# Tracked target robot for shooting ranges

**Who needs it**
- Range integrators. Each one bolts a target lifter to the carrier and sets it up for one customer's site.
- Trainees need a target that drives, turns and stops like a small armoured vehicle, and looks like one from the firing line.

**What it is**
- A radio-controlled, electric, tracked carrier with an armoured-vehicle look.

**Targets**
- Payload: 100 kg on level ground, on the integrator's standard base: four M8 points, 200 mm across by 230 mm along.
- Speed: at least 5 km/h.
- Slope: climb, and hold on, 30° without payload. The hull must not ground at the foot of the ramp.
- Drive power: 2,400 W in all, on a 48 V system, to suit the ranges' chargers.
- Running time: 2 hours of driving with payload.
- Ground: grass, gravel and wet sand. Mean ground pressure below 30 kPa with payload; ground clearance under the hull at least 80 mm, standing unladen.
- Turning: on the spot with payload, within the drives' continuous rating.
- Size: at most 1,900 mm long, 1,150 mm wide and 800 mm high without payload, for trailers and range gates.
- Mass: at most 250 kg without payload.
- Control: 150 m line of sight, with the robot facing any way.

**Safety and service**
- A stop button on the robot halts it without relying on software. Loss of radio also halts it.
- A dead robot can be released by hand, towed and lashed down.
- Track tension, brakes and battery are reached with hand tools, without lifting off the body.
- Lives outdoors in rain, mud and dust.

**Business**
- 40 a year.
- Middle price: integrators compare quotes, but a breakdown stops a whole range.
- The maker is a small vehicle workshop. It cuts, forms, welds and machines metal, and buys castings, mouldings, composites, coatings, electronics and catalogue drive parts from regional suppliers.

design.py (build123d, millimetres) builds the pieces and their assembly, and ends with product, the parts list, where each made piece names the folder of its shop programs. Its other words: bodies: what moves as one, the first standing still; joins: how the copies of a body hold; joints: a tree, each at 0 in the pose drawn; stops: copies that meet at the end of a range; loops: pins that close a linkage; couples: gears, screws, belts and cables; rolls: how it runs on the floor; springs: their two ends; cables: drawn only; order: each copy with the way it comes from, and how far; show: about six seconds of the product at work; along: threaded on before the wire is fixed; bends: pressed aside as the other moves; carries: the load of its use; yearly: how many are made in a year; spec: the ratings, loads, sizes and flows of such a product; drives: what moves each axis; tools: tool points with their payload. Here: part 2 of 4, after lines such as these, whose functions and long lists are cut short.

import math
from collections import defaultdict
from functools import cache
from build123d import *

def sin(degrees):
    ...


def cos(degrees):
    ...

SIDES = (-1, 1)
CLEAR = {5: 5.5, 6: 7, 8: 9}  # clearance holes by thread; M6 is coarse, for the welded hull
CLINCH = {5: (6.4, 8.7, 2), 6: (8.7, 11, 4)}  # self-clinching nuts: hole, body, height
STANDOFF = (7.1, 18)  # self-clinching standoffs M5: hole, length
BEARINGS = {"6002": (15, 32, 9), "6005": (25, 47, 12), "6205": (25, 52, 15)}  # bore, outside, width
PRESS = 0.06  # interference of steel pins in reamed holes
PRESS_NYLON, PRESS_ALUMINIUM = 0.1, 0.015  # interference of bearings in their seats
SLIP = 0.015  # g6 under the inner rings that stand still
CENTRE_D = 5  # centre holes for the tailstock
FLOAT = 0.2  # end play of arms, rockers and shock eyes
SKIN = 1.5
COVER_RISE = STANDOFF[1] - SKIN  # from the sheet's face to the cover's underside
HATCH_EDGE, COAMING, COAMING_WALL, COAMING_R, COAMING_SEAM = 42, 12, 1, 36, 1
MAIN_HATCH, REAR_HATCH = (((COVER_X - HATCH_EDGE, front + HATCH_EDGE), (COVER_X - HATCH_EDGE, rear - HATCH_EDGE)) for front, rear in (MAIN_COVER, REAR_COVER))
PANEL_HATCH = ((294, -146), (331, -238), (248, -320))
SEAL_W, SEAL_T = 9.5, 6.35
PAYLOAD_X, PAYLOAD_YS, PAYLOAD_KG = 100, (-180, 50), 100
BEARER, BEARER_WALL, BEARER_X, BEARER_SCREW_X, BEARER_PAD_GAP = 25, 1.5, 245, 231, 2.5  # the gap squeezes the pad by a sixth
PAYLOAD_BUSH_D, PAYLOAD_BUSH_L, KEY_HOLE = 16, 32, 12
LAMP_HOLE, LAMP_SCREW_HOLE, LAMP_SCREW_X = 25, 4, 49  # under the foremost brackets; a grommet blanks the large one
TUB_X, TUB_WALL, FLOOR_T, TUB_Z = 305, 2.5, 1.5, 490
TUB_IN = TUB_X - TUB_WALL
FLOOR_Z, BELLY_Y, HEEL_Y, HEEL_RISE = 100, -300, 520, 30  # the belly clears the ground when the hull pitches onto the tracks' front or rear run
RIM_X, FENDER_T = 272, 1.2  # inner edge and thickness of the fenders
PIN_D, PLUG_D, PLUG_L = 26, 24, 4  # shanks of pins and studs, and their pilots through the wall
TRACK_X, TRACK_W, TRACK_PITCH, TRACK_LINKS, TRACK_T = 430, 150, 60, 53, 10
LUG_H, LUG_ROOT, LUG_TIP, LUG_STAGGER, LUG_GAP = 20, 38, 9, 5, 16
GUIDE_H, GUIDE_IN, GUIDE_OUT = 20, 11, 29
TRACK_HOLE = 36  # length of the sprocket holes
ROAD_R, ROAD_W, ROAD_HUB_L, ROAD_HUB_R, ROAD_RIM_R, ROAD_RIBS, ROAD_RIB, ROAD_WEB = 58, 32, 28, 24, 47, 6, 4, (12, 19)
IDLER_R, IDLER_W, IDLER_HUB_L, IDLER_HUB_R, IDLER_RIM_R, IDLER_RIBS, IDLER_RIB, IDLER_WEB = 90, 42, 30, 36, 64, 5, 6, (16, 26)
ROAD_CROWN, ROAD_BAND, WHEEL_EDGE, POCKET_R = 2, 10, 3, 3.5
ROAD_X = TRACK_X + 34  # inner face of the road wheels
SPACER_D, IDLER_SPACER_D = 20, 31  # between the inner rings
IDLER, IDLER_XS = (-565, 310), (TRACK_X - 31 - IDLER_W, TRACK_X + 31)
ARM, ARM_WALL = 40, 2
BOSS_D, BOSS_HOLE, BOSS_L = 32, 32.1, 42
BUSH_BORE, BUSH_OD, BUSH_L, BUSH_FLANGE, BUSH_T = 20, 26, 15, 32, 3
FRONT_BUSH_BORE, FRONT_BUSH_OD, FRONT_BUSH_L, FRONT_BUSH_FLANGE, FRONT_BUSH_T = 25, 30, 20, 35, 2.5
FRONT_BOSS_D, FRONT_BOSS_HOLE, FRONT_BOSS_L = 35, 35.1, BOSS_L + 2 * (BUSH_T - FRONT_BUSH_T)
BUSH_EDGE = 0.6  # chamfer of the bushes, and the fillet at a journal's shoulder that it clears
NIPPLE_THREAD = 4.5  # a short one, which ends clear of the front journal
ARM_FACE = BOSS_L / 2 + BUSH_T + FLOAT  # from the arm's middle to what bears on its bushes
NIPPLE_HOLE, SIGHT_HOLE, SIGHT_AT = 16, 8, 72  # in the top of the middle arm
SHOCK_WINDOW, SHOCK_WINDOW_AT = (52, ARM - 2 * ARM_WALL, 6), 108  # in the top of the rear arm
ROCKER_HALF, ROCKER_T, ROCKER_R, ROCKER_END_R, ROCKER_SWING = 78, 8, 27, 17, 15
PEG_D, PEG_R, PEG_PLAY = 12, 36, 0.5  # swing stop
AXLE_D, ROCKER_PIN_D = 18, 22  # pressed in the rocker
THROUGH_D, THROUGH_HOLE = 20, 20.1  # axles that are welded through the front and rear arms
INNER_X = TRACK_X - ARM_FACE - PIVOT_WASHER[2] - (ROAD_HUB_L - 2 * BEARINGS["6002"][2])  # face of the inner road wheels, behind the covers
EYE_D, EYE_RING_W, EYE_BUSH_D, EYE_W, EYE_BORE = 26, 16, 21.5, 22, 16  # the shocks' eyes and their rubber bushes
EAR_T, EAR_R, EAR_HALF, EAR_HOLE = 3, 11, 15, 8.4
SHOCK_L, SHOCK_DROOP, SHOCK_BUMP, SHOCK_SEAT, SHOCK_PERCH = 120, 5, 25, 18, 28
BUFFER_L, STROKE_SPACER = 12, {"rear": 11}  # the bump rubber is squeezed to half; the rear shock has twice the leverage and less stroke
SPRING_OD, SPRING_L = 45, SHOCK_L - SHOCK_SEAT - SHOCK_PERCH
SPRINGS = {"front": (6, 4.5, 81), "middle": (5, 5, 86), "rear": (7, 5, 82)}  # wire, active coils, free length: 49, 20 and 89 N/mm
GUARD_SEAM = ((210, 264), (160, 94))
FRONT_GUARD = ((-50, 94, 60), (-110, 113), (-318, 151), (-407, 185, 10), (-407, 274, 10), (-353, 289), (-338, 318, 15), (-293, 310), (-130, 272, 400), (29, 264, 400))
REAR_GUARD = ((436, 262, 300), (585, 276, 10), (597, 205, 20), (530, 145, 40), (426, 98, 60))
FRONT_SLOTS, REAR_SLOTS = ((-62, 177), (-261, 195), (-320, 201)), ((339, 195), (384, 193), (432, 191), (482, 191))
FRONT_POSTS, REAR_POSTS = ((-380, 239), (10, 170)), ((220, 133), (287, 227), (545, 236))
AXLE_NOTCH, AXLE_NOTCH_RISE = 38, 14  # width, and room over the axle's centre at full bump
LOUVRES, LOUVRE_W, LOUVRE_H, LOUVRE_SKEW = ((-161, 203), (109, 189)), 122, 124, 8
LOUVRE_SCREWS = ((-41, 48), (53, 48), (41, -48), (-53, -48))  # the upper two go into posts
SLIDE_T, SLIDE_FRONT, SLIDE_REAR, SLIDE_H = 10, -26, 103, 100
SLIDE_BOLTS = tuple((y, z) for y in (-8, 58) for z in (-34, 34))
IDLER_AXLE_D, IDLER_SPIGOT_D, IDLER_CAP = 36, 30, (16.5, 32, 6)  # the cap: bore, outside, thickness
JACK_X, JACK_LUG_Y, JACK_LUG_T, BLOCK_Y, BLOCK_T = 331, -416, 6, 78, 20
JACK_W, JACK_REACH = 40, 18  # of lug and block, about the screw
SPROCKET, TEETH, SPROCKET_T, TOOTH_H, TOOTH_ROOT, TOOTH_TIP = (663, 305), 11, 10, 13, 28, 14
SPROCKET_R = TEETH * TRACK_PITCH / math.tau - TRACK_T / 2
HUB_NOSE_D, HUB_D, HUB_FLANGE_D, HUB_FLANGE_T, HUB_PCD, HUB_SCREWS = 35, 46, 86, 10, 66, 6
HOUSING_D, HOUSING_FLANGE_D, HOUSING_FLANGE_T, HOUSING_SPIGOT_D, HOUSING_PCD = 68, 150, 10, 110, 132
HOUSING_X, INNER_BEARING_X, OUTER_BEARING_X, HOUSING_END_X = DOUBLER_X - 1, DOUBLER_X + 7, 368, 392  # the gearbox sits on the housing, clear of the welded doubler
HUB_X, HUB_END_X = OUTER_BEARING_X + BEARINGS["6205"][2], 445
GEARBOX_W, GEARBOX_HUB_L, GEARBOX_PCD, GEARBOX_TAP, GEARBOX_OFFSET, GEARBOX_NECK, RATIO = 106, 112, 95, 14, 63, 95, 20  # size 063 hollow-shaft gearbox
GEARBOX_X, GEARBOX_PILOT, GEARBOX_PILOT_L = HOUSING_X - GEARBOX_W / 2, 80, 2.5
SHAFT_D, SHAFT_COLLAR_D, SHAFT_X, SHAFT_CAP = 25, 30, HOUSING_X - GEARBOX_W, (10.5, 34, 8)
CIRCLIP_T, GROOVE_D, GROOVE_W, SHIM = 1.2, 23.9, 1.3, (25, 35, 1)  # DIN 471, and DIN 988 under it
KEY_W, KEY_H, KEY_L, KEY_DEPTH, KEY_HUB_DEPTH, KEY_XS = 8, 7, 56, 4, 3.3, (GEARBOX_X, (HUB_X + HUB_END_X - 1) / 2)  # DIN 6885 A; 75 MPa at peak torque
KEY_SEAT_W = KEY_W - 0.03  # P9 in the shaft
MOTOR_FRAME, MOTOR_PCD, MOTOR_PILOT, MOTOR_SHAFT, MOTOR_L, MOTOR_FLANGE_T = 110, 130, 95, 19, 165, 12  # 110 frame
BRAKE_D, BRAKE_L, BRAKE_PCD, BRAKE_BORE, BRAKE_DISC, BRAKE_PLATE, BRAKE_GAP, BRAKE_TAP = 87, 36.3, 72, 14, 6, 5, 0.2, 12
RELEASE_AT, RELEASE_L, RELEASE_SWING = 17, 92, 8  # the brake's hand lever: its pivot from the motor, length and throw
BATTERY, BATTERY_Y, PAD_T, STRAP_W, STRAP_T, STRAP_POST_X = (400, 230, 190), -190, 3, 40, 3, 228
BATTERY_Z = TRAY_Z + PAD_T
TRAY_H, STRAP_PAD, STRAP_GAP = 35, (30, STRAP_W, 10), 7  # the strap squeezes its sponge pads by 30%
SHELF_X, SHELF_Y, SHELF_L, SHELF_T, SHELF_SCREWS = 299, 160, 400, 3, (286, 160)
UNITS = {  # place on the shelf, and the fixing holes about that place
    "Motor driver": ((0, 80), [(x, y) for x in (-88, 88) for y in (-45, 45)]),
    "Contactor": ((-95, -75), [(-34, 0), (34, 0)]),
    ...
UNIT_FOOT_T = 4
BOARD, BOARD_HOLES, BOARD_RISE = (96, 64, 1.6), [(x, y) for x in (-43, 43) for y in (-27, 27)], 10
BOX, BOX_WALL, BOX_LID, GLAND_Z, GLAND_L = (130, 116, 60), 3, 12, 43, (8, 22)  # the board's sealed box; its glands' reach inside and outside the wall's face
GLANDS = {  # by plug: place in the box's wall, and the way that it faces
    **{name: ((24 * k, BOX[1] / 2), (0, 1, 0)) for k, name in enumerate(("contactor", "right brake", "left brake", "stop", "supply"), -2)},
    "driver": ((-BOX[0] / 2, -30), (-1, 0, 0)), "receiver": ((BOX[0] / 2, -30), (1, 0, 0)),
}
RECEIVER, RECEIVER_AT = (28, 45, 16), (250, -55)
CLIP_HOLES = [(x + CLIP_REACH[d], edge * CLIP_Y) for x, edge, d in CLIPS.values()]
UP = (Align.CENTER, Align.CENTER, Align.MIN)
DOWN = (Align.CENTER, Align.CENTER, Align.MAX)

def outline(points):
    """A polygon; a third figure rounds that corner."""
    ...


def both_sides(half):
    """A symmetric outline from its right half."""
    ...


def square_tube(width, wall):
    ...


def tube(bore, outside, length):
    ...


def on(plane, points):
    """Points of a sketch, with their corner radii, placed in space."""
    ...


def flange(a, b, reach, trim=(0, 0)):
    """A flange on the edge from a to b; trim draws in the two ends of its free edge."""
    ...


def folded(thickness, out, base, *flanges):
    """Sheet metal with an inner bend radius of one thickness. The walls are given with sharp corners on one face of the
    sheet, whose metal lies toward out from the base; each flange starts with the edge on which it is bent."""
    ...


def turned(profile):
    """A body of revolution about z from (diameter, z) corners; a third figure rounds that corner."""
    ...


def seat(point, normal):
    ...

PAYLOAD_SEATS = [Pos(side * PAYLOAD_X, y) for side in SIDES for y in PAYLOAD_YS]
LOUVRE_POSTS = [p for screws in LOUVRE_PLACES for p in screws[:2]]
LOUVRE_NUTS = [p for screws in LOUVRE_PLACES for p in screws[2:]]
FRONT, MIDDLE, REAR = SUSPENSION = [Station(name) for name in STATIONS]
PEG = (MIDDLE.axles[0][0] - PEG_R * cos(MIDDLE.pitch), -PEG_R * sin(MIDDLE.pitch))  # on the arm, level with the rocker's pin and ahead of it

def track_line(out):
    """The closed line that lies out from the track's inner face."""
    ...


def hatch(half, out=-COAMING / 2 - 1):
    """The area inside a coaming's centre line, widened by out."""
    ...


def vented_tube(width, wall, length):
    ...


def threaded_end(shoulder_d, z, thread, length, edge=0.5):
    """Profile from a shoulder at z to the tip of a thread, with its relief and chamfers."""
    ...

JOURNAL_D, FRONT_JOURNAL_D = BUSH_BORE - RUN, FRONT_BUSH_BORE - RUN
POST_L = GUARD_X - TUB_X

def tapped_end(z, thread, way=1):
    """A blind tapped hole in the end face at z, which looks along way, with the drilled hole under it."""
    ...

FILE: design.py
# ---------------------------------------------------------------- payload frame: it lifts out through the main hatch
SPINE_L = PAYLOAD_YS[1] - PAYLOAD_YS[0] - BEARER
PAYLOAD_BUSH = [(0, 0), (PAYLOAD_BUSH_D - 2, 0), (PAYLOAD_BUSH_D, 1), (PAYLOAD_BUSH_D, PAYLOAD_BUSH_L - 0.5), (PAYLOAD_BUSH_D - 1, PAYLOAD_BUSH_L), (0, PAYLOAD_BUSH_L)]
PAYLOAD_BUSH_HOLE = PAYLOAD_BUSH_D + 0.25


@cache
def make_payload_bearer():
    with BuildPart() as bearer:
        extrude(Plane.YZ * square_tube(BEARER, BEARER_WALL), BEARER_X, both=True)
        with GridLocations(2 * PAYLOAD_X, 0, 2, 1):
            Hole(PAYLOAD_BUSH_HOLE / 2)
        with GridLocations(2 * BEARER_SCREW_X, 0, 2, 1):
            Hole(CLEAR[6] / 2)
            Cylinder(KEY_HOLE / 2, BEARER, align=UP, mode=Mode.SUBTRACT)  # the screw's head passes the upper wall
    return bearer.part


@cache
def make_payload_spine():
    return vented_tube(BEARER, BEARER_WALL, SPINE_L)


@cache
def make_payload_bush():
    """Its thread is blind, so that no rain runs through; the payload clamps the cover on its face."""
    with BuildPart() as bush:
        add(turned(PAYLOAD_BUSH))
        add(tapped_end(PAYLOAD_BUSH_L, 8), mode=Mode.SUBTRACT)
    return bush.part


@cache
def make_bearer_pad():
    """Beds the cover on the frame, and seals its four holes."""
    with BuildPart() as pad:
        with BuildSketch():
            with Locations(*[(0, y) for y in PAYLOAD_YS]):
                RectangleRounded(2 * (BEARER_SCREW_X - KEY_HOLE), BEARER, 3)
            with Locations((0, sum(PAYLOAD_YS) / 2)):
                Rectangle(BEARER, SPINE_L)
            with Locations(*PAYLOAD_SEATS):
                Circle(PAYLOAD_BUSH_D / 2, mode=Mode.SUBTRACT)
        extrude(amount=PAD_T)
    return pad.part


# ---------------------------------------------------------------- track covers
def guard(corners, slots, slot_width, screws, nuts=()):
    """A cover inside the track loop, drawn in side view, with holes round the shock studs and pivots, and notches in which the axles rise."""
    with BuildPart() as cover:
        with BuildSketch():
            add(outline(corners))
            with Locations(*[unit.head for unit in SUSPENSION]):
                Circle(24, mode=Mode.SUBTRACT)
            with Locations(*[unit.pivot for unit in SUSPENSION]):
                Circle(PIN_D / 2 + 3, mode=Mode.SUBTRACT)
            for unit, axle in ((unit, axle) for unit in SUSPENSION for axle in unit.axles):
                low, high = (unit.at(axle, lift) for lift in unit.lift)
                with Locations(((low[0] + high[0]) / 2, high[1] + AXLE_NOTCH_RISE)):
                    RectangleRounded(AXLE_NOTCH, 80, 10, align=(Align.CENTER, Align.MAX), mode=Mode.SUBTRACT)
            with Locations(*slots):
                SlotOverall(60, slot_width, rotation=35, mode=Mode.SUBTRACT)
            for places, hole in ((screws, CLEAR[6]), (nuts, CLINCH[6][0])):
                for place in places:
                    with Locations(place):
                        Circle(hole / 2, mode=Mode.SUBTRACT)
        extrude(amount=SKIN)
    return cover.part


@cache
def make_front_track_cover():
    with BuildPart() as cover:
        add(guard([*FRONT_GUARD, *[(y - 1, z) for y, z in GUARD_SEAM]], FRONT_SLOTS, 16, [*FRONT_POSTS, *LOUVRE_POSTS], LOUVRE_NUTS))
        with BuildSketch():
            with Locations(*LOUVRES):
                RectangleRounded(60, 100, 8)  # windows behind the vent plates
            with Locations((-257, 252)):
                Circle(4)
            with Locations(Location((-179, 126), -10)):
                SlotOverall(32, 14)  # notch in the lower edge
        extrude(amount=SKIN, mode=Mode.SUBTRACT)
    return cover.part


@cache
def make_rear_track_cover():
    return guard([*[(y + 1, z) for y, z in GUARD_SEAM[::-1]], *REAR_GUARD], REAR_SLOTS, 9, REAR_POSTS)


@cache
def make_vent_plate():
    with BuildPart() as plate:
        with BuildSketch():
            add(outline([(a * LOUVRE_W / 2 + b * LOUVRE_SKEW, b * LOUVRE_H / 2, 3) for a, b in ((-1, -1), (1, -1), (1, 1), (-1, 1))]))
            with GridLocations(0, 14, 1, 5):
                SlotOverall(64, 3, rotation=40, mode=Mode.SUBTRACT)
            with Locations(*LOUVRE_SCREWS):
                Circle(CLEAR[6] / 2, mode=Mode.SUBTRACT)
        extrude(amount=SKIN)
    return plate.part


# ---------------------------------------------------------------- suspension: x runs along the arm from its pivot, y up
def arm_tube(unit):
    """Square tube with the hole for its pivot; the tail is cut back underneath, clear of the guide lugs."""
    with BuildPart() as tube:
        with BuildSketch(Plane.YZ.offset(-ARM / 2)):
            add(square_tube(ARM, ARM_WALL))
        extrude(amount=ARM / 2 + unit.end)
        split(bisect_by=Plane((unit.end, ARM / 2, 0), z_dir=(-cos(unit.mitre), sin(unit.mitre), 0)))
        Hole(unit.boss_hole / 2, ARM)
    return tube.part


def wheel_arm(unit):
    """An arm that carries its two axles itself."""
    with BuildPart() as arm:
        add(arm_tube(unit))
        with BuildSketch():  # the lower corner is rounded about the pivot, where the guide lugs pass
            Rectangle(ARM, ARM, align=Align.MAX)
            Circle(ARM / 2, mode=Mode.SUBTRACT)
        extrude(amount=ARM, both=True, mode=Mode.SUBTRACT)
        with Locations(*unit.axles):
            Hole(THROUGH_HOLE / 2, ARM)
    return arm.part


def arm_top(along):
    return seat((along, ARM / 2, 0), (0, 1, 0))


@cache
def make_front_arm():
    return wheel_arm(FRONT)


MIDDLE_TOP_HOLES = ((0, NIPPLE_HOLE), (MIDDLE.axles[0][0], NIPPLE_HOLE), (SIGHT_AT, SIGHT_HOLE))


@cache
def make_middle_arm():
    with BuildPart() as arm:
        add(arm_tube(MIDDLE))
        with Locations(*MIDDLE.axles):
            Hole(BOSS_HOLE / 2, ARM)
        with Locations(PEG):
            Hole(PEG_D / 2, ARM)
        for along, hole in MIDDLE_TOP_HOLES:
            with Locations(arm_top(along)):
                Hole(hole / 2, ARM_WALL + 1)
    return arm.part


@cache
def make_rear_arm():
    """The shock's eye lies between its walls."""
    with BuildPart() as arm:
        add(wheel_arm(REAR))
        with BuildSketch(Plane.XZ.offset(-ARM / 2)), Locations((SHOCK_WINDOW_AT, 0)):
            RectangleRounded(*SHOCK_WINDOW)
        extrude(amount=2 * ARM_WALL + 1, mode=Mode.SUBTRACT)
        with Locations(REAR.eye):
            Hole(EAR_HOLE / 2, ARM)
    return arm.part


def ring(outside, bore, length, edge=0.5):
    """Profile of a sleeve from z = 0, with chamfered ends."""
    return [(bore + 2 * edge, 0), (outside - 2 * edge, 0), (outside, edge), (outside, length - edge), (outside - 2 * edge, length),
            (bore + 2 * edge, length), (bore, length - edge), (bore, edge)]


ARM_BOSS, FRONT_ARM_BOSS = (BOSS_D, BUSH_OD, BOSS_L), (FRONT_BOSS_D, FRONT_BUSH_OD, FRONT_BOSS_L)


def nipple_seat(outside, length):
    """Grease goes in between the bushes, and drives the dirt out at their ends."""
    return seat((outside / 2, 0, length / 2), (1, 0, 0))


def greased_boss(outside, bore, length):
    with BuildPart() as boss:
        add(turned(ring(outside, bore, length)))
        with Locations(nipple_seat(outside, length)):
            Hole(3, outside / 2)  # M6
    return boss.part


@cache
def make_arm_boss():
    return greased_boss(*ARM_BOSS)


@cache
def make_front_arm_boss():
    return greased_boss(*FRONT_ARM_BOSS)


PEG_L = ARM / 2 + ARM_FACE + ROCKER_T


@cache
def make_stop_peg():
    with BuildPart() as peg:
        Cylinder(PEG_D / 2, PEG_L, align=UP)
    return peg.part


@cache
def make_shock_ear():
    """Its origin is the shock's lower eye."""
    foot = ARM / 2 - FRONT.eye[1]
    with BuildPart() as ear:
        with BuildSketch():
            Circle(EAR_R)
            add(outline([(-EAR_HALF, foot), (EAR_HALF, foot), (EAR_R * cos(18), EAR_R * sin(18)), (-EAR_R * cos(18), EAR_R * sin(18))]))
            Circle(EAR_HOLE / 2, mode=Mode.SUBTRACT)
        extrude(amount=EAR_T / 2, both=True)
    return ear.part


# The screw of a shock's lower eye clamps a sleeve between the ears, or between the rear arm's walls
EAR_GAP = EYE_W + 2 * FLOAT
SHOCK_SLEEVE, LONG_SHOCK_SLEEVE = (ring(EYE_BORE, 8.2, length, 0.3) for length in (EAR_GAP, ARM - 2 * ARM_WALL))


@cache
def make_shock_sleeve():
    return turned(SHOCK_SLEEVE)


@cache
def make_long_shock_sleeve():
    return turned(LONG_SHOCK_SLEEVE)


@cache
def make_rocker():
    taper = math.degrees(math.asin((ROCKER_R - ROCKER_END_R) / ROCKER_HALF))
    flank = [(ROCKER_R * sin(taper), ROCKER_R * cos(taper)), (ROCKER_HALF + ROCKER_END_R * sin(taper), ROCKER_END_R * cos(taper))]
    overrun = math.degrees(PEG_PLAY / PEG_R)
    with BuildPart() as rocker:
        with BuildSketch():
            add(outline(both_sides([*flank, *[(x, -y) for x, y in flank[::-1]]])))
            Circle(ROCKER_R)
            with GridLocations(2 * ROCKER_HALF, 0, 2, 1):
                Circle(ROCKER_END_R)
                Circle(AXLE_D / 2, mode=Mode.SUBTRACT)
            Circle(ROCKER_PIN_D / 2, mode=Mode.SUBTRACT)
            SlotArc(Edge.make_circle(PEG_R, start_angle=180 + overrun - ROCKER_SWING, end_angle=180 + ROCKER_SWING - overrun), PEG_D + 2 * PEG_PLAY, mode=Mode.SUBTRACT)
        extrude(amount=ROCKER_T)
    return rocker.part


def wheel_seat(z, start=None):
    """Profile from a shoulder over the seat of a road wheel, whose face lies at z, to the tip of its thread."""
    return [(15 - SLIP, start or z), *threaded_end(15 - SLIP, z + ROAD_HUB_L - 0.5, 12, 20)]


# z = 0 is the rocker's inner face for both. The pin points to the tub, and its end is the axle of an inner road wheel
ROCKER_PIN = [(0, -ROCKER_T - 3), (27, -ROCKER_T - 3), (28, -ROCKER_T - 2.5), (28, -ROCKER_T), (ROCKER_PIN_D + PRESS, -ROCKER_T), (ROCKER_PIN_D + PRESS, -1), (ROCKER_PIN_D - 1, 0),
              (JOURNAL_D, 0), (JOURNAL_D, 2 * ARM_FACE - 0.3), (JOURNAL_D - 0.6, 2 * ARM_FACE), *wheel_seat(TRACK_X + ARM_FACE - INNER_X, 2 * ARM_FACE)]
AXLE_SEAT = ROAD_X - TRACK_X - ARM_FACE
WHEEL_AXLE = [(0, -2.5), (23, -2.5), (24, -2), (24, 0), (AXLE_D + PRESS, 0), (AXLE_D + PRESS, AXLE_SEAT - 1), (AXLE_D - 0.5, AXLE_SEAT), *wheel_seat(AXLE_SEAT)]
# z = 0 is the arm's middle
THROUGH_SEATS = TRACK_X - INNER_X, ROAD_X - TRACK_X
THROUGH_ENDS = [[(d, way * z) for d, z in [(THROUGH_D, face - 0.5), (THROUGH_D - 1, face), *wheel_seat(face)]] for way, face in zip(SIDES, THROUGH_SEATS)]
THROUGH_AXLE = THROUGH_ENDS[0][::-1] + THROUGH_ENDS[1]


@cache
def make_rocker_pin():
    return turned(ROCKER_PIN)


@cache
def make_wheel_axle():
    return turned(WHEEL_AXLE)


@cache
def make_through_axle():
    return turned(THROUGH_AXLE)


# ---------------------------------------------------------------- wheels: z = 0 is the face that goes onto the axle first
def wheel_bore(bearing, hub_length, spacer):
    """Two bearing seats, from the outer face in. The shoulder between them keeps the wheel on, should wet or warm nylon lose its grip;
    its web stands clear of the inner rings, and centres the spacer for the axle."""
    _, outside, width = BEARINGS[bearing]
    fit, land = outside - PRESS_NYLON, outside - 4
    half = [(fit + 1, 0), (fit, 0.5), (fit, width), (land, width), (land, width + 1), (spacer + 1, width + 1)]
    return [(d, hub_length - z) for d, z in half] + half[::-1]


def wheel_pockets(hub_r, rim_r, ribs, rib):
    with BuildSketch() as pockets:
        Circle(rim_r)
        Circle(hub_r, mode=Mode.SUBTRACT)
        with PolarLocations(rim_r / 2, ribs):
            Rectangle(rim_r + 2, rib, mode=Mode.SUBTRACT)
        fillet(pockets.vertices(), POCKET_R)
    return pockets.sketch


def ribbed_wheel(profile, pockets, web, width):
    with BuildPart() as wheel:
        add(turned(profile))
        extrude(pockets, web[0], dir=(0, 0, 1), mode=Mode.SUBTRACT)
        extrude(Pos(0, 0, web[1]) * pockets, width, dir=(0, 0, 1), mode=Mode.SUBTRACT)
    return wheel.part


ROAD_TREAD = [(2 * (ROAD_R - ROAD_CROWN), 0, WHEEL_EDGE), (2 * ROAD_R, (ROAD_W - ROAD_BAND) / 2 - 3, 30), (2 * ROAD_R, (ROAD_W + ROAD_BAND) / 2 + 3, 30), (2 * (ROAD_R - ROAD_CROWN), ROAD_W, WHEEL_EDGE)]
ROAD_WHEEL = [*ROAD_TREAD, (2 * ROAD_RIM_R + 4, ROAD_W), (2 * ROAD_RIM_R, ROAD_HUB_L), *wheel_bore("6002", ROAD_HUB_L, SPACER_D)]
IDLER_WHEEL = [(2 * IDLER_R, 0, WHEEL_EDGE), (2 * IDLER_R, IDLER_W, WHEEL_EDGE), (2 * IDLER_RIM_R + 4, IDLER_W), (2 * IDLER_RIM_R, IDLER_HUB_L), *wheel_bore("6005", IDLER_HUB_L, IDLER_SPACER_D)]
ROAD_POCKETS = (ROAD_HUB_R, ROAD_RIM_R, ROAD_RIBS, ROAD_RIB)
IDLER_POCKETS = (IDLER_HUB_R, IDLER_RIM_R, IDLER_RIBS, IDLER_RIB)
WHEEL_SPACER = ring(SPACER_D, 15.25, ROAD_HUB_L - 2 * BEARINGS["6002"][2], 0.3)
IDLER_SPACER = ring(IDLER_SPACER_D, 25.25, IDLER_HUB_L - 2 * BEARINGS["6005"][2], 0.3)
IDLER_SLEEVE = ring(IDLER_SPACER_D, 25.25, IDLER_XS[1] - IDLER_XS[0] - IDLER_HUB_L, 0.3)


@cache
def make_road_wheel():
    return ribbed_wheel(ROAD_WHEEL, wheel_pockets(*ROAD_POCKETS), ROAD_WEB, ROAD_W)


@cache
def make_idler():
    return ribbed_wheel(IDLER_WHEEL, wheel_pockets(*IDLER_POCKETS), IDLER_WEB, IDLER_W)


@cache
def make_wheel_spacer():
    return turned(WHEEL_SPACER)


@cache
def make_idler_spacer():
    return turned(IDLER_SPACER)


@cache
def make_idler_sleeve():
    return turned(IDLER_SLEEVE)


@cache
def make_idler_cap():
    return tube(*IDLER_CAP)


# ---------------------------------------------------------------- tensioner
IDLER_SEAT = IDLER_XS[0] - TUB_X  # z = 0 is the tub's wall
IDLER_AXLE = [(0, 1), (IDLER_SPIGOT_D - 2, 1), (IDLER_SPIGOT_D, 2), (IDLER_SPIGOT_D, SLIDE_T), (IDLER_AXLE_D, SLIDE_T), (IDLER_AXLE_D, IDLER_SEAT - 7), (31, IDLER_SEAT - 2),
              (31, IDLER_SEAT), (25 - SLIP, IDLER_SEAT), *threaded_end(25 - SLIP, IDLER_XS[1] - TUB_X + IDLER_HUB_L - 1, 16, 28)]


@cache
def make_idler_axle():
    return turned(IDLER_AXLE)


@cache
def make_tension_slide():
    with BuildPart() as slide:
        with BuildSketch():
            add(outline([(x, way * y, 12) for way in (1, -1) for x, y in ((SLIDE_FRONT, SLIDE_H / 2), (76, SLIDE_H / 2), (SLIDE_REAR, 26))[::way]]))
            Circle(IDLER_SPIGOT_D / 2 + 0.15, mode=Mode.SUBTRACT)
            with Locations(*SLIDE_BOLTS):
                Circle(5, mode=Mode.SUBTRACT)  # M10
        extrude(amount=SLIDE_T)
    return slide.part


BLOCK_FOOT = JACK_X - TUB_X - SLIDE_T  # from the screw to the welded end


@cache
def make_tension_block():
    with BuildPart() as block:
        with Locations((-BLOCK_FOOT, 0)):
            Box(BLOCK_FOOT + JACK_REACH, JACK_W, BLOCK_T, align=(Align.MIN, Align.CENTER, Align.CENTER))
        Hole(8)  # M16
    return block.part


@cache
def make_tension_lug():
    with BuildPart() as lug:
        with BuildSketch():
            add(outline([(TUB_X - JACK_X, -JACK_W / 2), (JACK_REACH, -JACK_W / 2, 10), (JACK_REACH, JACK_W / 2, 10), (TUB_X - JACK_X, JACK_W / 2)]))
            Circle(8.5, mode=Mode.SUBTRACT)
        extrude(amount=JACK_LUG_T / 2, both=True)
    return lug.part


# ---------------------------------------------------------------- final drive: z is the distance from the robot's middle, less the piece's start
SEAT_D, END_D, SEAT_L = SHAFT_D + 0.01, SHAFT_D - 0.02, BEARINGS["6205"][2]  # k5 under the bearings, a sliding fit beyond
HOUSING_L, HOUSING_FACE = HOUSING_END_X - HOUSING_X, TUB_X - HOUSING_X
SHOULDERS = INNER_BEARING_X + SEAT_L - HOUSING_X, OUTER_BEARING_X - FLOAT - HOUSING_X  # closer than the shaft's, so that the bearings aren't preloaded
HOUSING_OUTSIDE = [(HOUSING_SPIGOT_D - 2, 0), (HOUSING_SPIGOT_D, 1), (HOUSING_SPIGOT_D, HOUSING_FACE), (HOUSING_FLANGE_D, HOUSING_FACE), (HOUSING_FLANGE_D, HOUSING_FACE + HOUSING_FLANGE_T - 1),
                   (HOUSING_FLANGE_D - 2, HOUSING_FACE + HOUSING_FLANGE_T), (HOUSING_D, HOUSING_FACE + HOUSING_FLANGE_T, 4), (HOUSING_D, HOUSING_L - 1), (HOUSING_D - 2, HOUSING_L)]
HOUSING_FIT = BEARINGS["6205"][1] - PRESS_ALUMINIUM  # seats of two 6205 and the seal
RECESS_D, RECESS = GEARBOX_PILOT + 0.05, GEARBOX_PILOT_L + 0.5  # bored with the inner seat, it puts the gearbox in line with the shaft
HOUSING_BORE = [(53, HOUSING_L), (HOUSING_FIT, HOUSING_L - 1), (HOUSING_FIT, SHOULDERS[1]), (46, SHOULDERS[1]), (46, SHOULDERS[0]), (HOUSING_FIT, SHOULDERS[0]), (HOUSING_FIT, RECESS + 0.5),
                (53, RECESS), (RECESS_D, RECESS), (RECESS_D, 0.5), (RECESS_D + 1, 0)]
SHAFT_L, COLLAR = HUB_END_X - 0.5 - SHAFT_X, (INNER_BEARING_X + SEAT_L - SHAFT_X, OUTER_BEARING_X - SHAFT_X)
GROOVE_Z = COLLAR[0] - SEAT_L - SHIM[2] - GROOVE_W  # a circlip holds the shaft in its own bearings; in the gearbox it is free to slide
DRIVE_SHAFT = [(0, 0), (SHAFT_D - 2, 0), (END_D, 1), (END_D, COLLAR[0] - SEAT_L), (SEAT_D, COLLAR[0] - SEAT_L + 0.5), (SEAT_D, COLLAR[0]), (SHAFT_COLLAR_D, COLLAR[0]),
               (SHAFT_COLLAR_D, COLLAR[1]), (SEAT_D, COLLAR[1]), (SEAT_D, COLLAR[1] + SEAT_L - 0.5), (END_D, COLLAR[1] + SEAT_L), (END_D, SHAFT_L - 1), (SHAFT_D - 2, SHAFT_L), (0, SHAFT_L)]
HUB_L, HUB_FACE, HUB_BORE = HUB_END_X - HUB_X, TRACK_X - SPROCKET_T / 2 - HUB_X, SHAFT_D
HUB_OUTSIDE = [(HUB_NOSE_D - 1, 0), (HUB_NOSE_D, 1.5), (HUB_NOSE_D, 12), (HUB_D, 12), (HUB_D, HUB_FACE - HUB_FLANGE_T, 2), (HUB_FLANGE_D, HUB_FACE - HUB_FLANGE_T),
               (HUB_FLANGE_D, HUB_FACE), (HUB_D, HUB_FACE), (HUB_D, HUB_L - 1), (HUB_D - 2, HUB_L)]
HUB_INSIDE = [(HUB_BORE + 1, HUB_L), (HUB_BORE, HUB_L - 0.5), (HUB_BORE, 0.5), (HUB_BORE + 1, 0)]


@cache
def make_bearing_housing():
    with BuildPart() as housing:
        add(turned(HOUSING_OUTSIDE + HOUSING_BORE))
        for circle in (GEARBOX_PCD, HOUSING_PCD):
            with PolarLocations(circle / 2, 4, 45):
                Hole(CLEAR[8] / 2)
    return housing.part

@cache
def make_drive_shaft():
    with BuildPart() as shaft:
        add(turned(DRIVE_SHAFT))
        add([tapped_end(SHAFT_L, 10), Pos(0, 0, GROOVE_Z) * tube(GROOVE_D, SHAFT_COLLAR_D, GROOVE_W)], mode=Mode.SUBTRACT)
        Cone(CENTRE_D / 2, 0, CENTRE_D / 2, align=UP, mode=Mode.SUBTRACT)
        with BuildSketch(Plane.YZ.offset(SHAFT_D / 2 - KEY_DEPTH)):
            with Locations(*[(0, x - SHAFT_X) for x in KEY_XS]):
                SlotCenterToCenter(KEY_L - KEY_W, KEY_SEAT_W, rotation=90)
        extrude(amount=KEY_H, mode=Mode.SUBTRACT)
    return shaft.part


@cache
def make_shaft_cap():
    return tube(*SHAFT_CAP)


@cache
def make_sprocket_hub():
    with BuildPart() as hub:
        add(turned(HUB_OUTSIDE + HUB_INSIDE))
        with PolarLocations(HUB_PCD / 2, HUB_SCREWS, 30):
            Hole(4)  # M8
        Box(SHAFT_D / 2 + KEY_HUB_DEPTH, KEY_W, HUB_L, align=(Align.MIN, Align.CENTER, Align.MIN), mode=Mode.SUBTRACT)
    return hub.part


@cache
def make_sprocket():
    root = math.sqrt(SPROCKET_R**2 - TOOTH_ROOT**2 / 4)
    tooth = outline([(root, -TOOTH_ROOT / 2), (SPROCKET_R + TOOTH_H, -TOOTH_TIP / 2, 4), (SPROCKET_R + TOOTH_H, TOOTH_TIP / 2, 4), (root, TOOTH_ROOT / 2)])
    with BuildPart() as sprocket:
        with BuildSketch():
            Circle(SPROCKET_R)
            with PolarLocations(0, TEETH):
                add(tooth)
            with PolarLocations(87, TEETH):
                Circle(7, mode=Mode.SUBTRACT)
            with PolarLocations(58, HUB_SCREWS):
                SlotOverall(42, 15, rotation=70, mode=Mode.SUBTRACT)
            with PolarLocations(HUB_PCD / 2, HUB_SCREWS, 30):
                Circle(CLEAR[8] / 2, mode=Mode.SUBTRACT)
            Circle(HUB_D / 2 + 0.15, mode=Mode.SUBTRACT)
        extrude(amount=SPROCKET_T)
    return sprocket.part


# ---------------------------------------------------------------- battery cradle, shelf and board
TRAY = (BATTERY[0] + 4, BATTERY[1] + 4)
STRAP_H = BATTERY_Z + BATTERY[2] + STRAP_GAP - FLOOR_Z - FLOOR_T - POST_L  # from the posts' tops to its underside


@cache
def make_battery_tray():
    """Its long sides run on to the tub's walls and carry the battery; z = 0 is its inner face."""
    x, y = TRAY[0] / 2, TRAY[1] / 2
    ends = [flange((side * x, 2 - y, 0), (side * x, y - 2, 0), (0, 0, TRAY_H)) for side in SIDES]
    bearer = [(2 - x, 0), *both_sides([(x - 2, 0), (x - 2, 7, 2), (TUB_IN, 7), (TUB_IN, TRAY_H)])[:-1]]
    with BuildPart() as cradle:
        add(folded(SKIN, (0, 0, -1), both_sides([(x, -y, 0), (x, y, 0)]), *ends, *[on(Plane.XZ.offset(way * y), bearer) for way in SIDES]))
        with GridLocations(TRAY[0] / 2, 0, 2, 1):
            Hole(60, 2 * SKIN)
    return cradle.part


@cache
def make_battery_pad():
    with BuildPart() as pad:
        with BuildSketch():
            RectangleRounded(BATTERY[0] - 4, BATTERY[1] - 4, 10)
        extrude(amount=PAD_T)
    return pad.part


@cache
def make_battery_strap():
    def across(x, z):
        return (x, -STRAP_W / 2, z), (x, STRAP_W / 2, z)

    half = TRAY[0] / 2
    legs = [flange(*across(side * half, STRAP_H), (0, 0, -STRAP_H)) for side in SIDES]
    feet = [flange(*across(side * half, 0), (side * (STRAP_POST_X + 14 - half), 0, 0)) for side in SIDES]
    with BuildPart() as strap:
        add(folded(STRAP_T, (0, 0, 1), flange(*across(-half, STRAP_H), (2 * half, 0, 0)), *legs, *feet))
        with GridLocations(2 * STRAP_POST_X, 0, 2, 1):
            Hole(CLEAR[6] / 2, 2 * STRAP_T)
    return strap.part


@cache
def make_shelf():
    """The driver's heat plate; z = 0 is its underside."""
    edges = [both_sides([(RIM_X - 4, way * SHELF_L / 2, 0)]) for way in (-1, 1)]
    with BuildPart() as shelf:
        add(folded(SHELF_T, (0, 0, 1), both_sides([(SHELF_X, -SHELF_L / 2, 0), (SHELF_X, SHELF_L / 2, 0)]), *[flange(*edge, (0, 0, -22)) for edge in edges]))
        with GridLocations(2 * SHELF_SCREWS[0], 2 * SHELF_SCREWS[1], 2, 2):
            Hole(CLEAR[6] / 2, 2 * SHELF_T)
        for place, holes in UNITS.values():
            with Locations(place), Locations(*holes):
                Hole(CLINCH[5][0] / 2, 2 * SHELF_T)
        with Locations(*CLIP_HOLES):
            Hole(CLINCH[5][0] / 2, 2 * SHELF_T)
    return shelf.part


@cache
def make_interlock_board():
    with BuildPart() as board:
        with BuildSketch():
            Rectangle(*BOARD[:2])
            with Locations(*BOARD_HOLES):
                Circle(1.6, mode=Mode.SUBTRACT)
        extrude(amount=BOARD[2])
    return board.part


# ---------------------------------------------------------------- bought units
@cache
def make_track():
    """Drawn in side view, with z across it."""

    def block(root, tip, y0, y1, height, inset=(0, 0), shift=0):
        """A lug on a link whose x runs along the track, y across it and z outward from its cords."""
        start = math.copysign(2, height)
        rims = [(root, y0, y1, start), (tip, y0 + inset[0], y1 - inset[1], height + math.copysign(TRACK_T / 2, height))]
        return Solid.make_loft([Wire.make_polygon([(shift + x * w / 2, y, z) for x, y in ((-1, a), (1, a), (1, b), (-1, b))]) for w, a, b, z in rims], ruled=True)

    with BuildPart() as lug:
        add(block(LUG_ROOT, LUG_TIP, LUG_GAP / 2 + 1, TRACK_W / 2 - 0.5, LUG_H, (5, 7), LUG_STAGGER))
        add(block(LUG_ROOT + 4, LUG_TIP + 7, LUG_GAP / 2 + 1, 32, LUG_H, (5, 5), LUG_STAGGER - 3.5))
    guide = block(30, 14, GUIDE_IN, GUIDE_OUT, -GUIDE_H, (3, 5))
    cords = track_line(TRACK_T / 2)

    def link(k):
        along = cords.tangent_at(k / TRACK_LINKS)
        return Location(Plane(cords.position_at(k / TRACK_LINKS), x_dir=along, z_dir=along.cross(Vector(0, 0, 1))))

    with BuildPart() as track:
        extrude(Face(track_line(TRACK_T), [track_line(0)]), TRACK_W / 2, both=True)
        with Locations(*[link(k + 0.5) * Rot(0, 0, turn) for k in range(TRACK_LINKS) for turn in (0, 180)]):
            add([lug.part, guide])
        with Locations(*[link(k) for k in range(TRACK_LINKS)]):
            Box(TRACK_HOLE, LUG_GAP, 2 * TRACK_T, mode=Mode.SUBTRACT)
    return track.part


def shock_eye(z):
    return Location((0, 0, z), (0, 90, 0))


SHOCK_CUP = -SHOCK_SEAT - 2  # floor of the bump rubber's cup; z = 0 is the upper eye
SHOCK_TOP = SHOCK_CUP - BUFFER_L / 2 - SHOCK_BUMP  # top of the damper's tube
SHOCK_D, SHOCK_ROD_D = 26, 10


@cache
def make_shock_rod():
    piston, rim, groove = SHOCK_TOP - 6 - SHOCK_DROOP, SHOCK_CUP - BUFFER_L / 2, (3 - SHOCK_SEAT, -SHOCK_SEAT - 0.1)
    with BuildPart() as rod:
        add(turned([(0, -9), (EYE_RING_W, -9), (EYE_RING_W, -13), (22, -13), (22, groove[0]), (SHOCK_ROD_D, groove[0]), (SHOCK_ROD_D, groove[1]), (SHOCK_D, groove[1]), (SHOCK_D, rim), (23, rim),
                    (23, SHOCK_CUP), (SHOCK_ROD_D, SHOCK_CUP), (SHOCK_ROD_D, piston), (17.9, piston), (17.9, piston - 6), (0, piston - 6)]))
        with Locations(shock_eye(0)):
            Cylinder(EYE_D / 2, EYE_RING_W)
            Hole(EYE_BUSH_D / 2)
    return rod.part


def slotted(z, outside, length):
    """A ring that is slipped over the damper's rod from the side."""
    with BuildPart() as washer:
        with BuildSketch(Plane.XY.offset(z)):
            Circle(outside / 2)
            Circle(SHOCK_ROD_D / 2 + 0.05, mode=Mode.SUBTRACT)
            Rectangle(outside, SHOCK_ROD_D + 0.1, align=(Align.MAX, Align.CENTER), mode=Mode.SUBTRACT)
        extrude(amount=length)
    return washer.part


@cache
def make_shock_spring_seat():
    return slotted(-SHOCK_SEAT, SPRING_OD, 3)


@cache
def make_stroke_spacer():
    return slotted(SHOCK_TOP, SHOCK_D, STROKE_SPACER["rear"])


@cache
def make_bump_rubber():
    return turned([(SHOCK_ROD_D, SHOCK_CUP), (19, SHOCK_CUP), (19, SHOCK_CUP - 4), (15, SHOCK_CUP - BUFFER_L), (SHOCK_ROD_D, SHOCK_CUP - BUFFER_L)])


@cache
def make_shock_eye_bush():
    """Bonded in the eye. It takes up the shock's rocking, and what welding leaves out of line."""
    with BuildPart() as bush:
        Cylinder(EYE_BUSH_D / 2, EYE_W)
        Hole(EYE_BORE / 2)
    return bush.part


@cache
def make_shock_body():
    collar, bottom = SHOCK_PERCH - SHOCK_L, SHOCK_TOP - 13 - SHOCK_DROOP - SHOCK_BUMP
    with BuildPart() as body:
        add(turned([(0, 9 - SHOCK_L), (EYE_RING_W, 9 - SHOCK_L), (EYE_RING_W, 13 - SHOCK_L), (23, 17 - SHOCK_L), (23, collar - 4), (SPRING_OD - 4, collar - 4), (SPRING_OD, collar - 2), (SPRING_OD, collar),
                    (SHOCK_D, collar), (SHOCK_D, SHOCK_TOP), (SHOCK_ROD_D + 0.1, SHOCK_TOP), (SHOCK_ROD_D + 0.1, SHOCK_TOP - 6), (18, SHOCK_TOP - 6), (18, bottom), (0, bottom)]))
        with Locations(shock_eye(-SHOCK_L)):
            Cylinder(EYE_D / 2, EYE_RING_W)
            Hole(EYE_BUSH_D / 2)
    return body.part


def coil(station):
    """The room that the coil takes at its fitted length."""
    return tube(SPRING_OD - 2 * SPRINGS[station][0], SPRING_OD, SPRING_L)


@cache
def make_front_shock_spring():
    return coil("front")


@cache
def make_shock_spring():
    return coil("middle")


@cache
def make_rear_shock_spring():
    return coil("rear")


def keyed(diameter, key_width, key_top, length):
    """A shaft or bore from z = 0 with its key or keyway toward +x."""
    with BuildPart() as shaft:
        Cylinder(diameter / 2, length, align=UP)
        Box(key_top, key_width, length, align=(Align.MIN, Align.CENTER, Align.MIN))
    return shaft.part


GEARBOX_INPUT = Location(Plane((-GEARBOX_NECK, GEARBOX_OFFSET, 0), x_dir=(0, 1, 0), z_dir=(1, 0, 0)))  # the motor's face, in the gearbox


@cache
def make_gearbox_case():
    """z is the output's axis; the motor stands on -x."""
    with BuildPart() as case:
        with BuildSketch():
            add(outline([(-72, -72, 14), (72, -72, 14), (72, 102, 14), (-72, 102, 14)]))
        extrude(amount=GEARBOX_W / 2 - 8, both=True)
        with Locations((0, 102)), GridLocations(16, 0, 7, 1):
            Box(8, 10, GEARBOX_W, mode=Mode.SUBTRACT)  # cooling ribs
        Cylinder(58, GEARBOX_W)
        Cylinder(GEARBOX_PILOT / 2, GEARBOX_W + 2 * GEARBOX_PILOT_L)
        with Locations(GEARBOX_INPUT):
            Cylinder(37, 30, align=UP)
            Box(MOTOR_FRAME, MOTOR_FRAME, MOTOR_FLANGE_T, align=UP)
            Cylinder(MOTOR_PILOT / 2 + 0.02, 4, align=UP, mode=Mode.SUBTRACT)
            Cylinder(15.05, 150, align=UP, mode=Mode.SUBTRACT)
            with Locations((0, 0, 20)):
                Cylinder(21.05, 12.1, mode=Mode.SUBTRACT)
            with PolarLocations(MOTOR_PCD / 2, 4, 45):
                Cylinder(4, MOTOR_FLANGE_T, align=UP, mode=Mode.SUBTRACT)
        Cylinder(48, 40, mode=Mode.SUBTRACT)
        Hole(20.05)
        with Locations((0, 0, GEARBOX_W / 2), (0, 0, -GEARBOX_W / 2)), PolarLocations(GEARBOX_PCD / 2, 4, 45):
            Cylinder(4, 2 * GEARBOX_TAP, mode=Mode.SUBTRACT)
    return case.part


@cache
def make_gearbox_output():
    with BuildPart() as wheel:
        Cylinder(17.5, GEARBOX_HUB_L)
        Cylinder(20, GEARBOX_W - 1)
        Cylinder(47.5, 39.6)
        with Locations((0, 0, -GEARBOX_HUB_L / 2)):
            add(keyed(HUB_BORE, KEY_W, SHAFT_D / 2 + KEY_HUB_DEPTH, GEARBOX_HUB_L), mode=Mode.SUBTRACT)
        with Locations((0, 0, GEARBOX_HUB_L / 2)):
            Cone(HUB_BORE / 2, HUB_BORE / 2 + 1, 1, align=DOWN, mode=Mode.SUBTRACT)
    return wheel.part


@cache
def make_gearbox_input():
    with BuildPart() as pinion:
        with Locations((0, 0, 20)):
            Cylinder(21, 12)  # its bearing
        with Locations((0, 0, 6)):
            Cylinder(15, 143.8, align=UP)
            add(keyed(MOTOR_SHAFT + 0.02, 6, 12.3, 38), mode=Mode.SUBTRACT)
    return pinion.part


MOTOR_BOX = (60, -MOTOR_L + 45)  # terminal box: height over the axis and place along it
MOTOR_SOCKETS, MOTOR_SOCKET_H = {"phases": (10, 23), "sensors": (-14, 14)}, 27  # place across the box, and diameter


@cache
def make_motor_stator():
    """z = 0 is the flange's face; x is up."""
    with BuildPart() as motor:
        with BuildSketch():
            RectangleRounded(MOTOR_FRAME, MOTOR_FRAME, 8)
            with PolarLocations(MOTOR_PCD / 2, 4, 45):
                Circle(CLEAR[8] / 2, mode=Mode.SUBTRACT)
        extrude(amount=-MOTOR_FLANGE_T)
        Cylinder(MOTOR_PILOT / 2, 3, align=UP)
        Cylinder(53, MOTOR_L, align=DOWN)
        with Locations((0, 0, -MOTOR_L / 2)), PolarLocations(53, 24, 7.5):
            Box(8, 6, MOTOR_L - 50, mode=Mode.SUBTRACT)  # fins
        with Locations((MOTOR_BOX[0], 0, MOTOR_BOX[1])):
            Box(30, 50, 50)
        for across, socket in MOTOR_SOCKETS.values():
            with Locations(Location((MOTOR_BOX[0], across, MOTOR_BOX[1]), (0, 90, 0))):
                Cylinder(socket / 2, MOTOR_SOCKET_H, align=UP)
        with Locations((0, 0, -MOTOR_L / 2)):
            Cylinder(29, MOTOR_L - 44, mode=Mode.SUBTRACT)
        Hole(10.05)
        with Locations((0, 0, -MOTOR_L)), PolarLocations(BRAKE_PCD / 2, 3, 60):
            Cylinder(2, BRAKE_TAP, align=UP, mode=Mode.SUBTRACT)
    return motor.part


@cache
def make_motor_rotor():
    with BuildPart() as rotor:
        Cylinder(10, MOTOR_L - 1, align=DOWN)
        Cylinder(MOTOR_SHAFT / 2, 8, align=UP)
        with Locations((0, 0, -MOTOR_L / 2)):
            Cylinder(28.5, MOTOR_L - 44.4)
        with Locations((0, 0, 8)):
            add(keyed(MOTOR_SHAFT, 6, 12, 32))
        with Locations((0, 0, -MOTOR_L - 21)):
            add(keyed(BRAKE_BORE, 5, 9, 22))
    return rotor.part


RELEASE_PIN = Location((0, 0, RELEASE_AT), (90, 0, 0))


@cache
def make_brake_body():
    """z = 0 is the motor's rear face; x is up."""
    with BuildPart() as body:
        with Locations((0, 0, BRAKE_L)):
            Cylinder(BRAKE_D / 2, BRAKE_L - BRAKE_DISC - BRAKE_PLATE - BRAKE_GAP, align=DOWN)
        chamfer(body.edges().group_by(Axis.Z)[-1], 1)
        with Locations(RELEASE_PIN):
            Cylinder(2.5, BRAKE_D + 8)
        with PolarLocations(BRAKE_PCD / 2, 3, 60):
            Cylinder(4, BRAKE_L / 2, align=UP)
            Hole(2.15)
        Hole(12.5)
    return body.part


@cache
def make_brake_lever():
    """The stirrup of the hand release, which latches open for towing. It is reached through the rear hatch."""
    with BuildPart() as lever:
        with BuildSketch(Plane.XY.offset(RELEASE_AT)):
            Circle(BRAKE_D / 2 + 4)
            Circle(BRAKE_D / 2 + 1, mode=Mode.SUBTRACT)
            with Locations((-6, 0)):
                Rectangle(BRAKE_D, 2 * BRAKE_D, align=(Align.MAX, Align.CENTER), mode=Mode.SUBTRACT)
        extrude(amount=4.5, both=True)
        with Locations(RELEASE_PIN):
            Hole(2.55, BRAKE_D)
        with Locations(Location((RELEASE_L, 0, RELEASE_AT), (0, 90, 0))):
            Cylinder(3.5, RELEASE_L - BRAKE_D / 2 - 2, align=DOWN)
            Cylinder(7, 22, align=DOWN)
    return lever.part


@cache
def make_brake_armature():
    with BuildPart() as plate:
        with BuildSketch(Plane.XY.offset(BRAKE_DISC)):
            Circle(BRAKE_D / 2 - 0.5)
            Circle(12.5, mode=Mode.SUBTRACT)
            with PolarLocations(BRAKE_PCD / 2, 3, 60):
                Circle(4.2, mode=Mode.SUBTRACT)
        extrude(amount=BRAKE_PLATE)
    return plate.part


@cache
def make_brake_disc():
    with BuildPart() as disc:
        Cylinder(31, BRAKE_DISC, align=UP)
        Cylinder(12, 18, align=UP)
        add(keyed(BRAKE_BORE, 5, 9.3, 18), mode=Mode.SUBTRACT)
    return disc.part


BATTERY_STUDS = {"charge": (-175, 75), "plus": (-120, 75), "minus": (-40, 75)}


@cache
def make_battery():
    with BuildPart() as pack:
        Box(*BATTERY, align=UP)
        fillet(pack.edges().filter_by(Axis.Z), 8)
        with Locations((0, 0, BATTERY[2])):
            with Locations(*BATTERY_STUDS.values()):
                Cylinder(11, 16, align=UP)  # shrouded terminals
            with GridLocations(300, 0, 2, 1), Locations((0, -65)):
                Box(24, 70, 20, align=UP)  # handles
                Box(24, 50, 13, align=UP, mode=Mode.SUBTRACT)
    return pack.part


@cache
def make_strap_pad():
    """At its free thickness, about the middle of the gap that it is squeezed into."""
    with BuildPart() as pad:
        Box(*STRAP_PAD)
    return pad.part


def footed(name, length, width):
    """The fixing foot of a unit on the shelf."""
    with BuildPart() as foot:
        with BuildSketch():
            RectangleRounded(length, width, 4)
            with Locations(*UNITS[name][1]):
                Circle(CLEAR[5] / 2, mode=Mode.SUBTRACT)
        extrude(amount=UNIT_FOOT_T)
    return foot.part


@cache
def make_motor_driver():
    with BuildPart() as driver:
        add(footed("Motor driver", 190, 130))
        Box(160, 96, 50, align=UP)
        with Locations((0, 0, 50)), GridLocations(12, 0, 13, 1):
            Box(7, 96, 24, mode=Mode.SUBTRACT)  # fins
        with GridLocations(0, 112, 1, 2):
            Box(156, 16, 26, align=UP)  # terminal rows: supply and signals in front, motors behind
    return driver.part


@cache
def make_contactor():
    with BuildPart() as contactor:
        add(footed("Contactor", 82, 44))
        Cylinder(24, 58, align=UP)
        with GridLocations(0, 24, 1, 2):
            Cylinder(6, 72, align=UP)  # main studs
    return contactor.part


@cache
def make_fuse_holder():
    with BuildPart() as holder:
        add(footed("Fuse holder", 36, 116))
        Box(34, 84, 34, align=UP)
        fillet(holder.edges().group_by(Axis.Z)[-1], 4)
    return holder.part


@cache
def make_tap_fuse_holder():
    with BuildPart() as holder:
        add(footed("Tap fuse holder", 34, 50))
        Box(32, 16, 30, align=UP)
        fillet(holder.edges().group_by(Axis.Z)[-1], 2)
    return holder.part


@cache
def make_converter():
    with BuildPart() as converter:
        add(footed("Converter", 102, 40))
        Box(74, 74, 32, align=UP)
        with Locations((0, 0, 32)), GridLocations(8, 0, 8, 1):
            Box(4, 74, 12, mode=Mode.SUBTRACT)  # fins
    return converter.part


GLAND_SEATS = {name: seat((*place, GLAND_Z), way) for name, (place, way) in GLANDS.items()}


@cache
def make_board_box():
    with BuildPart() as box:
        add(footed("Board box", 164, 30))
        with BuildSketch():
            RectangleRounded(*BOX[:2], 6)
        extrude(amount=BOX[2])
        with BuildSketch(Plane.XY.offset(BOX_WALL)):
            RectangleRounded(BOX[0] - 2 * BOX_WALL, BOX[1] - 2 * BOX_WALL, 6 - BOX_WALL)
        extrude(amount=BOX[2], mode=Mode.SUBTRACT)
        with Locations((0, 0, BOARD_RISE)), Locations(*BOARD_HOLES):
            Cylinder(4, BOARD_RISE, align=DOWN)
            Hole(1.5, 8)  # M3 inserts
        with Locations(*GLAND_SEATS.values()):
            Hole(6, BOX_WALL)  # M12 x 1.5
    return box.part


@cache
def make_board_box_lid():
    """With its gasket"""
    with BuildPart() as lid:
        with BuildSketch(Plane.XY.offset(BOX[2])):
            RectangleRounded(*BOX[:2], 6)
        extrude(amount=BOX_LID)
        fillet(lid.edges().group_by(Axis.Z)[-1], 2)
        with BuildSketch(Plane.XY.offset(BOX[2])):
            RectangleRounded(BOX[0] - 2 * BOX_WALL, BOX[1] - 2 * BOX_WALL, 6 - BOX_WALL)
        extrude(amount=BOX_LID - BOX_WALL, mode=Mode.SUBTRACT)
    return lid.part


@cache
def make_receiver():
    with BuildPart() as receiver:
        Box(*RECEIVER, align=UP)
        fillet(receiver.edges().filter_by(Axis.Z), 2)
    return receiver.part


# Panel units: z = 0 is the rear plate's outer face
@cache
def make_stop_body():
    return turned([(0, -13), (22, -13), (22, 0), (29.5, 0), (29.5, 11, 1.2), (18.3, 11), (18.3, 5), (0, 5)])


@cache
def make_stop_head():
    return turned([(0, 10), (18, 10), (18, 20), (40, 20, 1.5), (40, 39, 9.5), (0, 39)])


@cache
def make_stop_contacts():
    with BuildPart() as contacts:
        with Locations((0, 0, -13)):
            Box(29.5, 29.5, 6, align=DOWN)
            Box(20, 38, 34, align=DOWN)
    return contacts.part


def panel_nut(thread, flats, height):
    with BuildPart() as nut:
        with BuildSketch():
            RegularPolygon(flats / 2, 6, major_radius=False)
            Circle(thread / 2, mode=Mode.SUBTRACT)
        extrude(amount=height)
    return nut.part


@cache
def make_isolator():
    with BuildPart() as switch:
        add(turned([(0, -42), (56, -42, 4), (56, -SKIN), (22, -SKIN), (22, 16), (12, 16), (12, 24), (0, 24)]))
        with Locations((0, 0, 24)):
            Box(20, 8, 22, align=UP)  # key
        with Locations((0, 0, -42)), GridLocations(30, 0, 2, 1):
            Cylinder(5, 16, align=DOWN)  # main studs
    return switch.part


@cache
def make_charge_socket():
    with BuildPart() as socket:
        add(turned([(0, -10), (20, -10), (20, -4), (24, -4), (24, -SKIN), (20, -SKIN), (20, 11.5), (17, 11.5), (17, 0), (0, 0)]))
        with Locations((0, 0, -15)), GridLocations(11, 0, 2, 1):
            Cylinder(1.25, 24.5, align=UP)
    return socket.part


@cache
def make_aerial():
    with BuildPart() as aerial:
        add(turned([(0, -10), (6.35, -10), (6.35, 0), (12, 0), (12, 28, 3), (0, 28)]))
        with Locations(Location((0, 0, 20), (90, 0, 0))):
            Cone(4.5, 3, 105, align=UP)
    return aerial.part


@cache
def make_nose_aerial():
    return turned([(0, -10), (6.35, -10), (6.35, 0), (44, 0), (42, 14, 4), (0, 14)])


def hatch_seal(half):
    """At its free thickness, which coaming and cover squeeze by 29%."""
    with BuildPart() as seal:
        with BuildSketch(Plane.XY.offset((COAMING + COVER_RISE) / 2)):
            add(hatch(half, SEAL_W / 2))
            add(hatch(half, -SEAL_W / 2), mode=Mode.SUBTRACT)
        extrude(amount=SEAL_T / 2, both=True)
    return seal.part


@cache
def make_main_seal():
    return hatch_seal(MAIN_HATCH)


@cache
def make_rear_seal():
    return hatch_seal(REAR_HATCH)


@cache
def make_panel_seal():
    return hatch_seal(PANEL_HATCH)


# ---------------------------------------------------------------- standard parts
def shank(d, length):
    return [(0, -length), (d - 1.2, -length), (d, 0.6 - length), (d, 0)]


@cache
def cap_screw(d, length):  # ISO 4762
    head, key = {3: (5.5, 2.5), 4: (7, 3), 5: (8.5, 4), 6: (10, 5), 8: (13, 6), 10: (16, 8)}[d]
    with BuildPart() as screw:
        add(turned([*shank(d, length), (head, 0), (head, 0.9 * d), (0.9 * head, d), (0, d)]))
        with BuildSketch(Plane.XY.offset(d)):
            RegularPolygon(key / 2, 6, major_radius=False)
        extrude(amount=-0.55 * d, mode=Mode.SUBTRACT)
    return screw.part


@cache
def button_screw(d, length):  # ISO 7380
    head, height, key = {6: (10.5, 3.3, 4), 8: (14, 4.4, 5), 10: (17.5, 5.5, 6)}[d]
    with BuildPart() as screw:
        add(turned([*shank(d, length), (head, 0), (head, 0.2 * height), (0.8 * head, 0.7 * height, 0.4 * d), (0.5 * head, height), (0, height)]))
        with BuildSketch(Plane.XY.offset(height)):
            RegularPolygon(key / 2, 6, major_radius=False)
        extrude(amount=-0.6 * height, mode=Mode.SUBTRACT)
    return screw.part


def hexagon(flats, height):
    with BuildPart() as head:
        with BuildSketch():
            RegularPolygon(flats / 2, 6, major_radius=False)
        extrude(amount=height)
        add(turned([(0, 0), (flats, 0), (1.2 * flats, 0.08 * flats), (1.2 * flats, height - 0.08 * flats), (flats, height), (0, height)]), mode=Mode.INTERSECT)
    return head.part


@cache
def hex_bolt(d, length):  # ISO 4017
    with BuildPart() as bolt:
        add(hexagon(*{10: (16, 6.4), 16: (24, 10)}[d]))
        add(turned([*shank(d, length), (0, 0)]))
    return bolt.part


LOCK_NUTS = {8: (13, 6.8, 9.2), 10: (16, 8.4, 11.4), 12: (18, 10.8, 14.4), 16: (24, 14.8, 19.6)}  # flats, hexagon, height
WASHERS = {"M10": (10.5, 20, 2), "M12": (13, 24, 2.5), "large M10": (10.5, 30, 2.5)}  # bore, outside, thickness


@cache
def lock_nut(d):  # ISO 7040
    flats, body, height = LOCK_NUTS[d]
    with BuildPart() as nut:
        add(hexagon(flats, body))
        with Locations((0, 0, body)):
            Cone(0.47 * flats, 0.4 * flats, height - body, align=UP)
        Hole(d / 2)
    return nut.part


@cache
def make_jam_nut():  # ISO 4035
    with BuildPart() as nut:
        add(hexagon(24, 8))
        Hole(8)
    return nut.part


@cache
def washer(size):
    return tube(*WASHERS[size])


@cache
def clinch_nut(d):
    hole, body, height = CLINCH[d]
    return turned([(d, -0.9), (hole, -0.9), (hole, 0), (body, 0), (body, height), (d, height)])


@cache
def make_standoff():
    return tube(5, *STANDOFF)


@cache
def make_grease_nipple():  # M6, with the head of DIN 71412 A
    with BuildPart() as nipple:
        add(hexagon(7, 3))
        add(turned([*shank(6, NIPPLE_THREAD), (6, 3), (4.9, 4.4), (4.9, 5.8), (6.5, 6.8), (6.5, 7.9), (3.2, 10.5), (0, 10.5)]))
    return nipple.part


@cache
def make_cable_gland():  # M12 x 1.5, closed on its cable
    inside, outside = GLAND_L
    with BuildPart() as gland:
        add(hexagon(15, 3.5))
        add(turned([(0, -inside), (12, -inside), (12, 5.5), (16.8, 5.5), (16.8, 16), (12, outside), (0, outside)]))
        Hole(2.6)
    return gland.part


@cache
def make_blanking_grommet():
    """z = 0 is the sheet's outer face."""
    return turned([(0, 2), (LAMP_HOLE + 5, 2, 1.5), (LAMP_HOLE + 5, 0), (LAMP_HOLE, 0), (LAMP_HOLE, -SKIN), (LAMP_HOLE + 3, -SKIN), (LAMP_HOLE - 1, -SKIN - 3), (LAMP_HOLE - 5, -SKIN - 3),
                   (LAMP_HOLE - 5, 0.5), (0, 0.5)])


@cache
def inner_ring(size):
    bore, outside, width = BEARINGS[size]
    return tube(bore, bore + 0.32 * (outside - bore), width)


@cache
def outer_ring(size):
    """With its balls and seals."""
    bore, outside, width = BEARINGS[size]
    race, land = bore + 0.32 * (outside - bore) + 0.1, outside - 0.3 * (outside - bore)
    return turned([(race, 0.3), (land, 0.3), (land, 0), (outside, 0), (outside, width), (land, width), (land, width - 0.3), (race, width - 0.3)])


def flanged_bush(bore, outside, length, flange_d, flange_t):
    end, edge = flange_t - length, BUSH_EDGE
    return turned([(bore, end), (outside - 2 * edge, end), (outside, end + edge), (outside, 0), (flange_d, 0),
                   (flange_d, flange_t - edge), (flange_d - 2 * edge, flange_t), (bore + 2 * edge, flange_t), (bore, flange_t - edge)])


@cache
def make_bush():
    return flanged_bush(BUSH_BORE, BUSH_OD, BUSH_L, BUSH_FLANGE, BUSH_T)


@cache
def make_front_bush():
    return flanged_bush(FRONT_BUSH_BORE, FRONT_BUSH_OD, FRONT_BUSH_L, FRONT_BUSH_FLANGE, FRONT_BUSH_T)


@cache
def make_shaft_seal():
    """35 x 52 x 7, with z = 0 on the air side."""
    return turned([(38, 0), (51, 0), (52, 0.7), (52, 6.3), (51, 7), (47.5, 7), (47.5, 2), (39.2, 2), (39.2, 6.6), (38.2, 6.6), (HUB_NOSE_D, 5), (38, 2), (HUB_NOSE_D, 0.7), (HUB_NOSE_D, 0.3)])
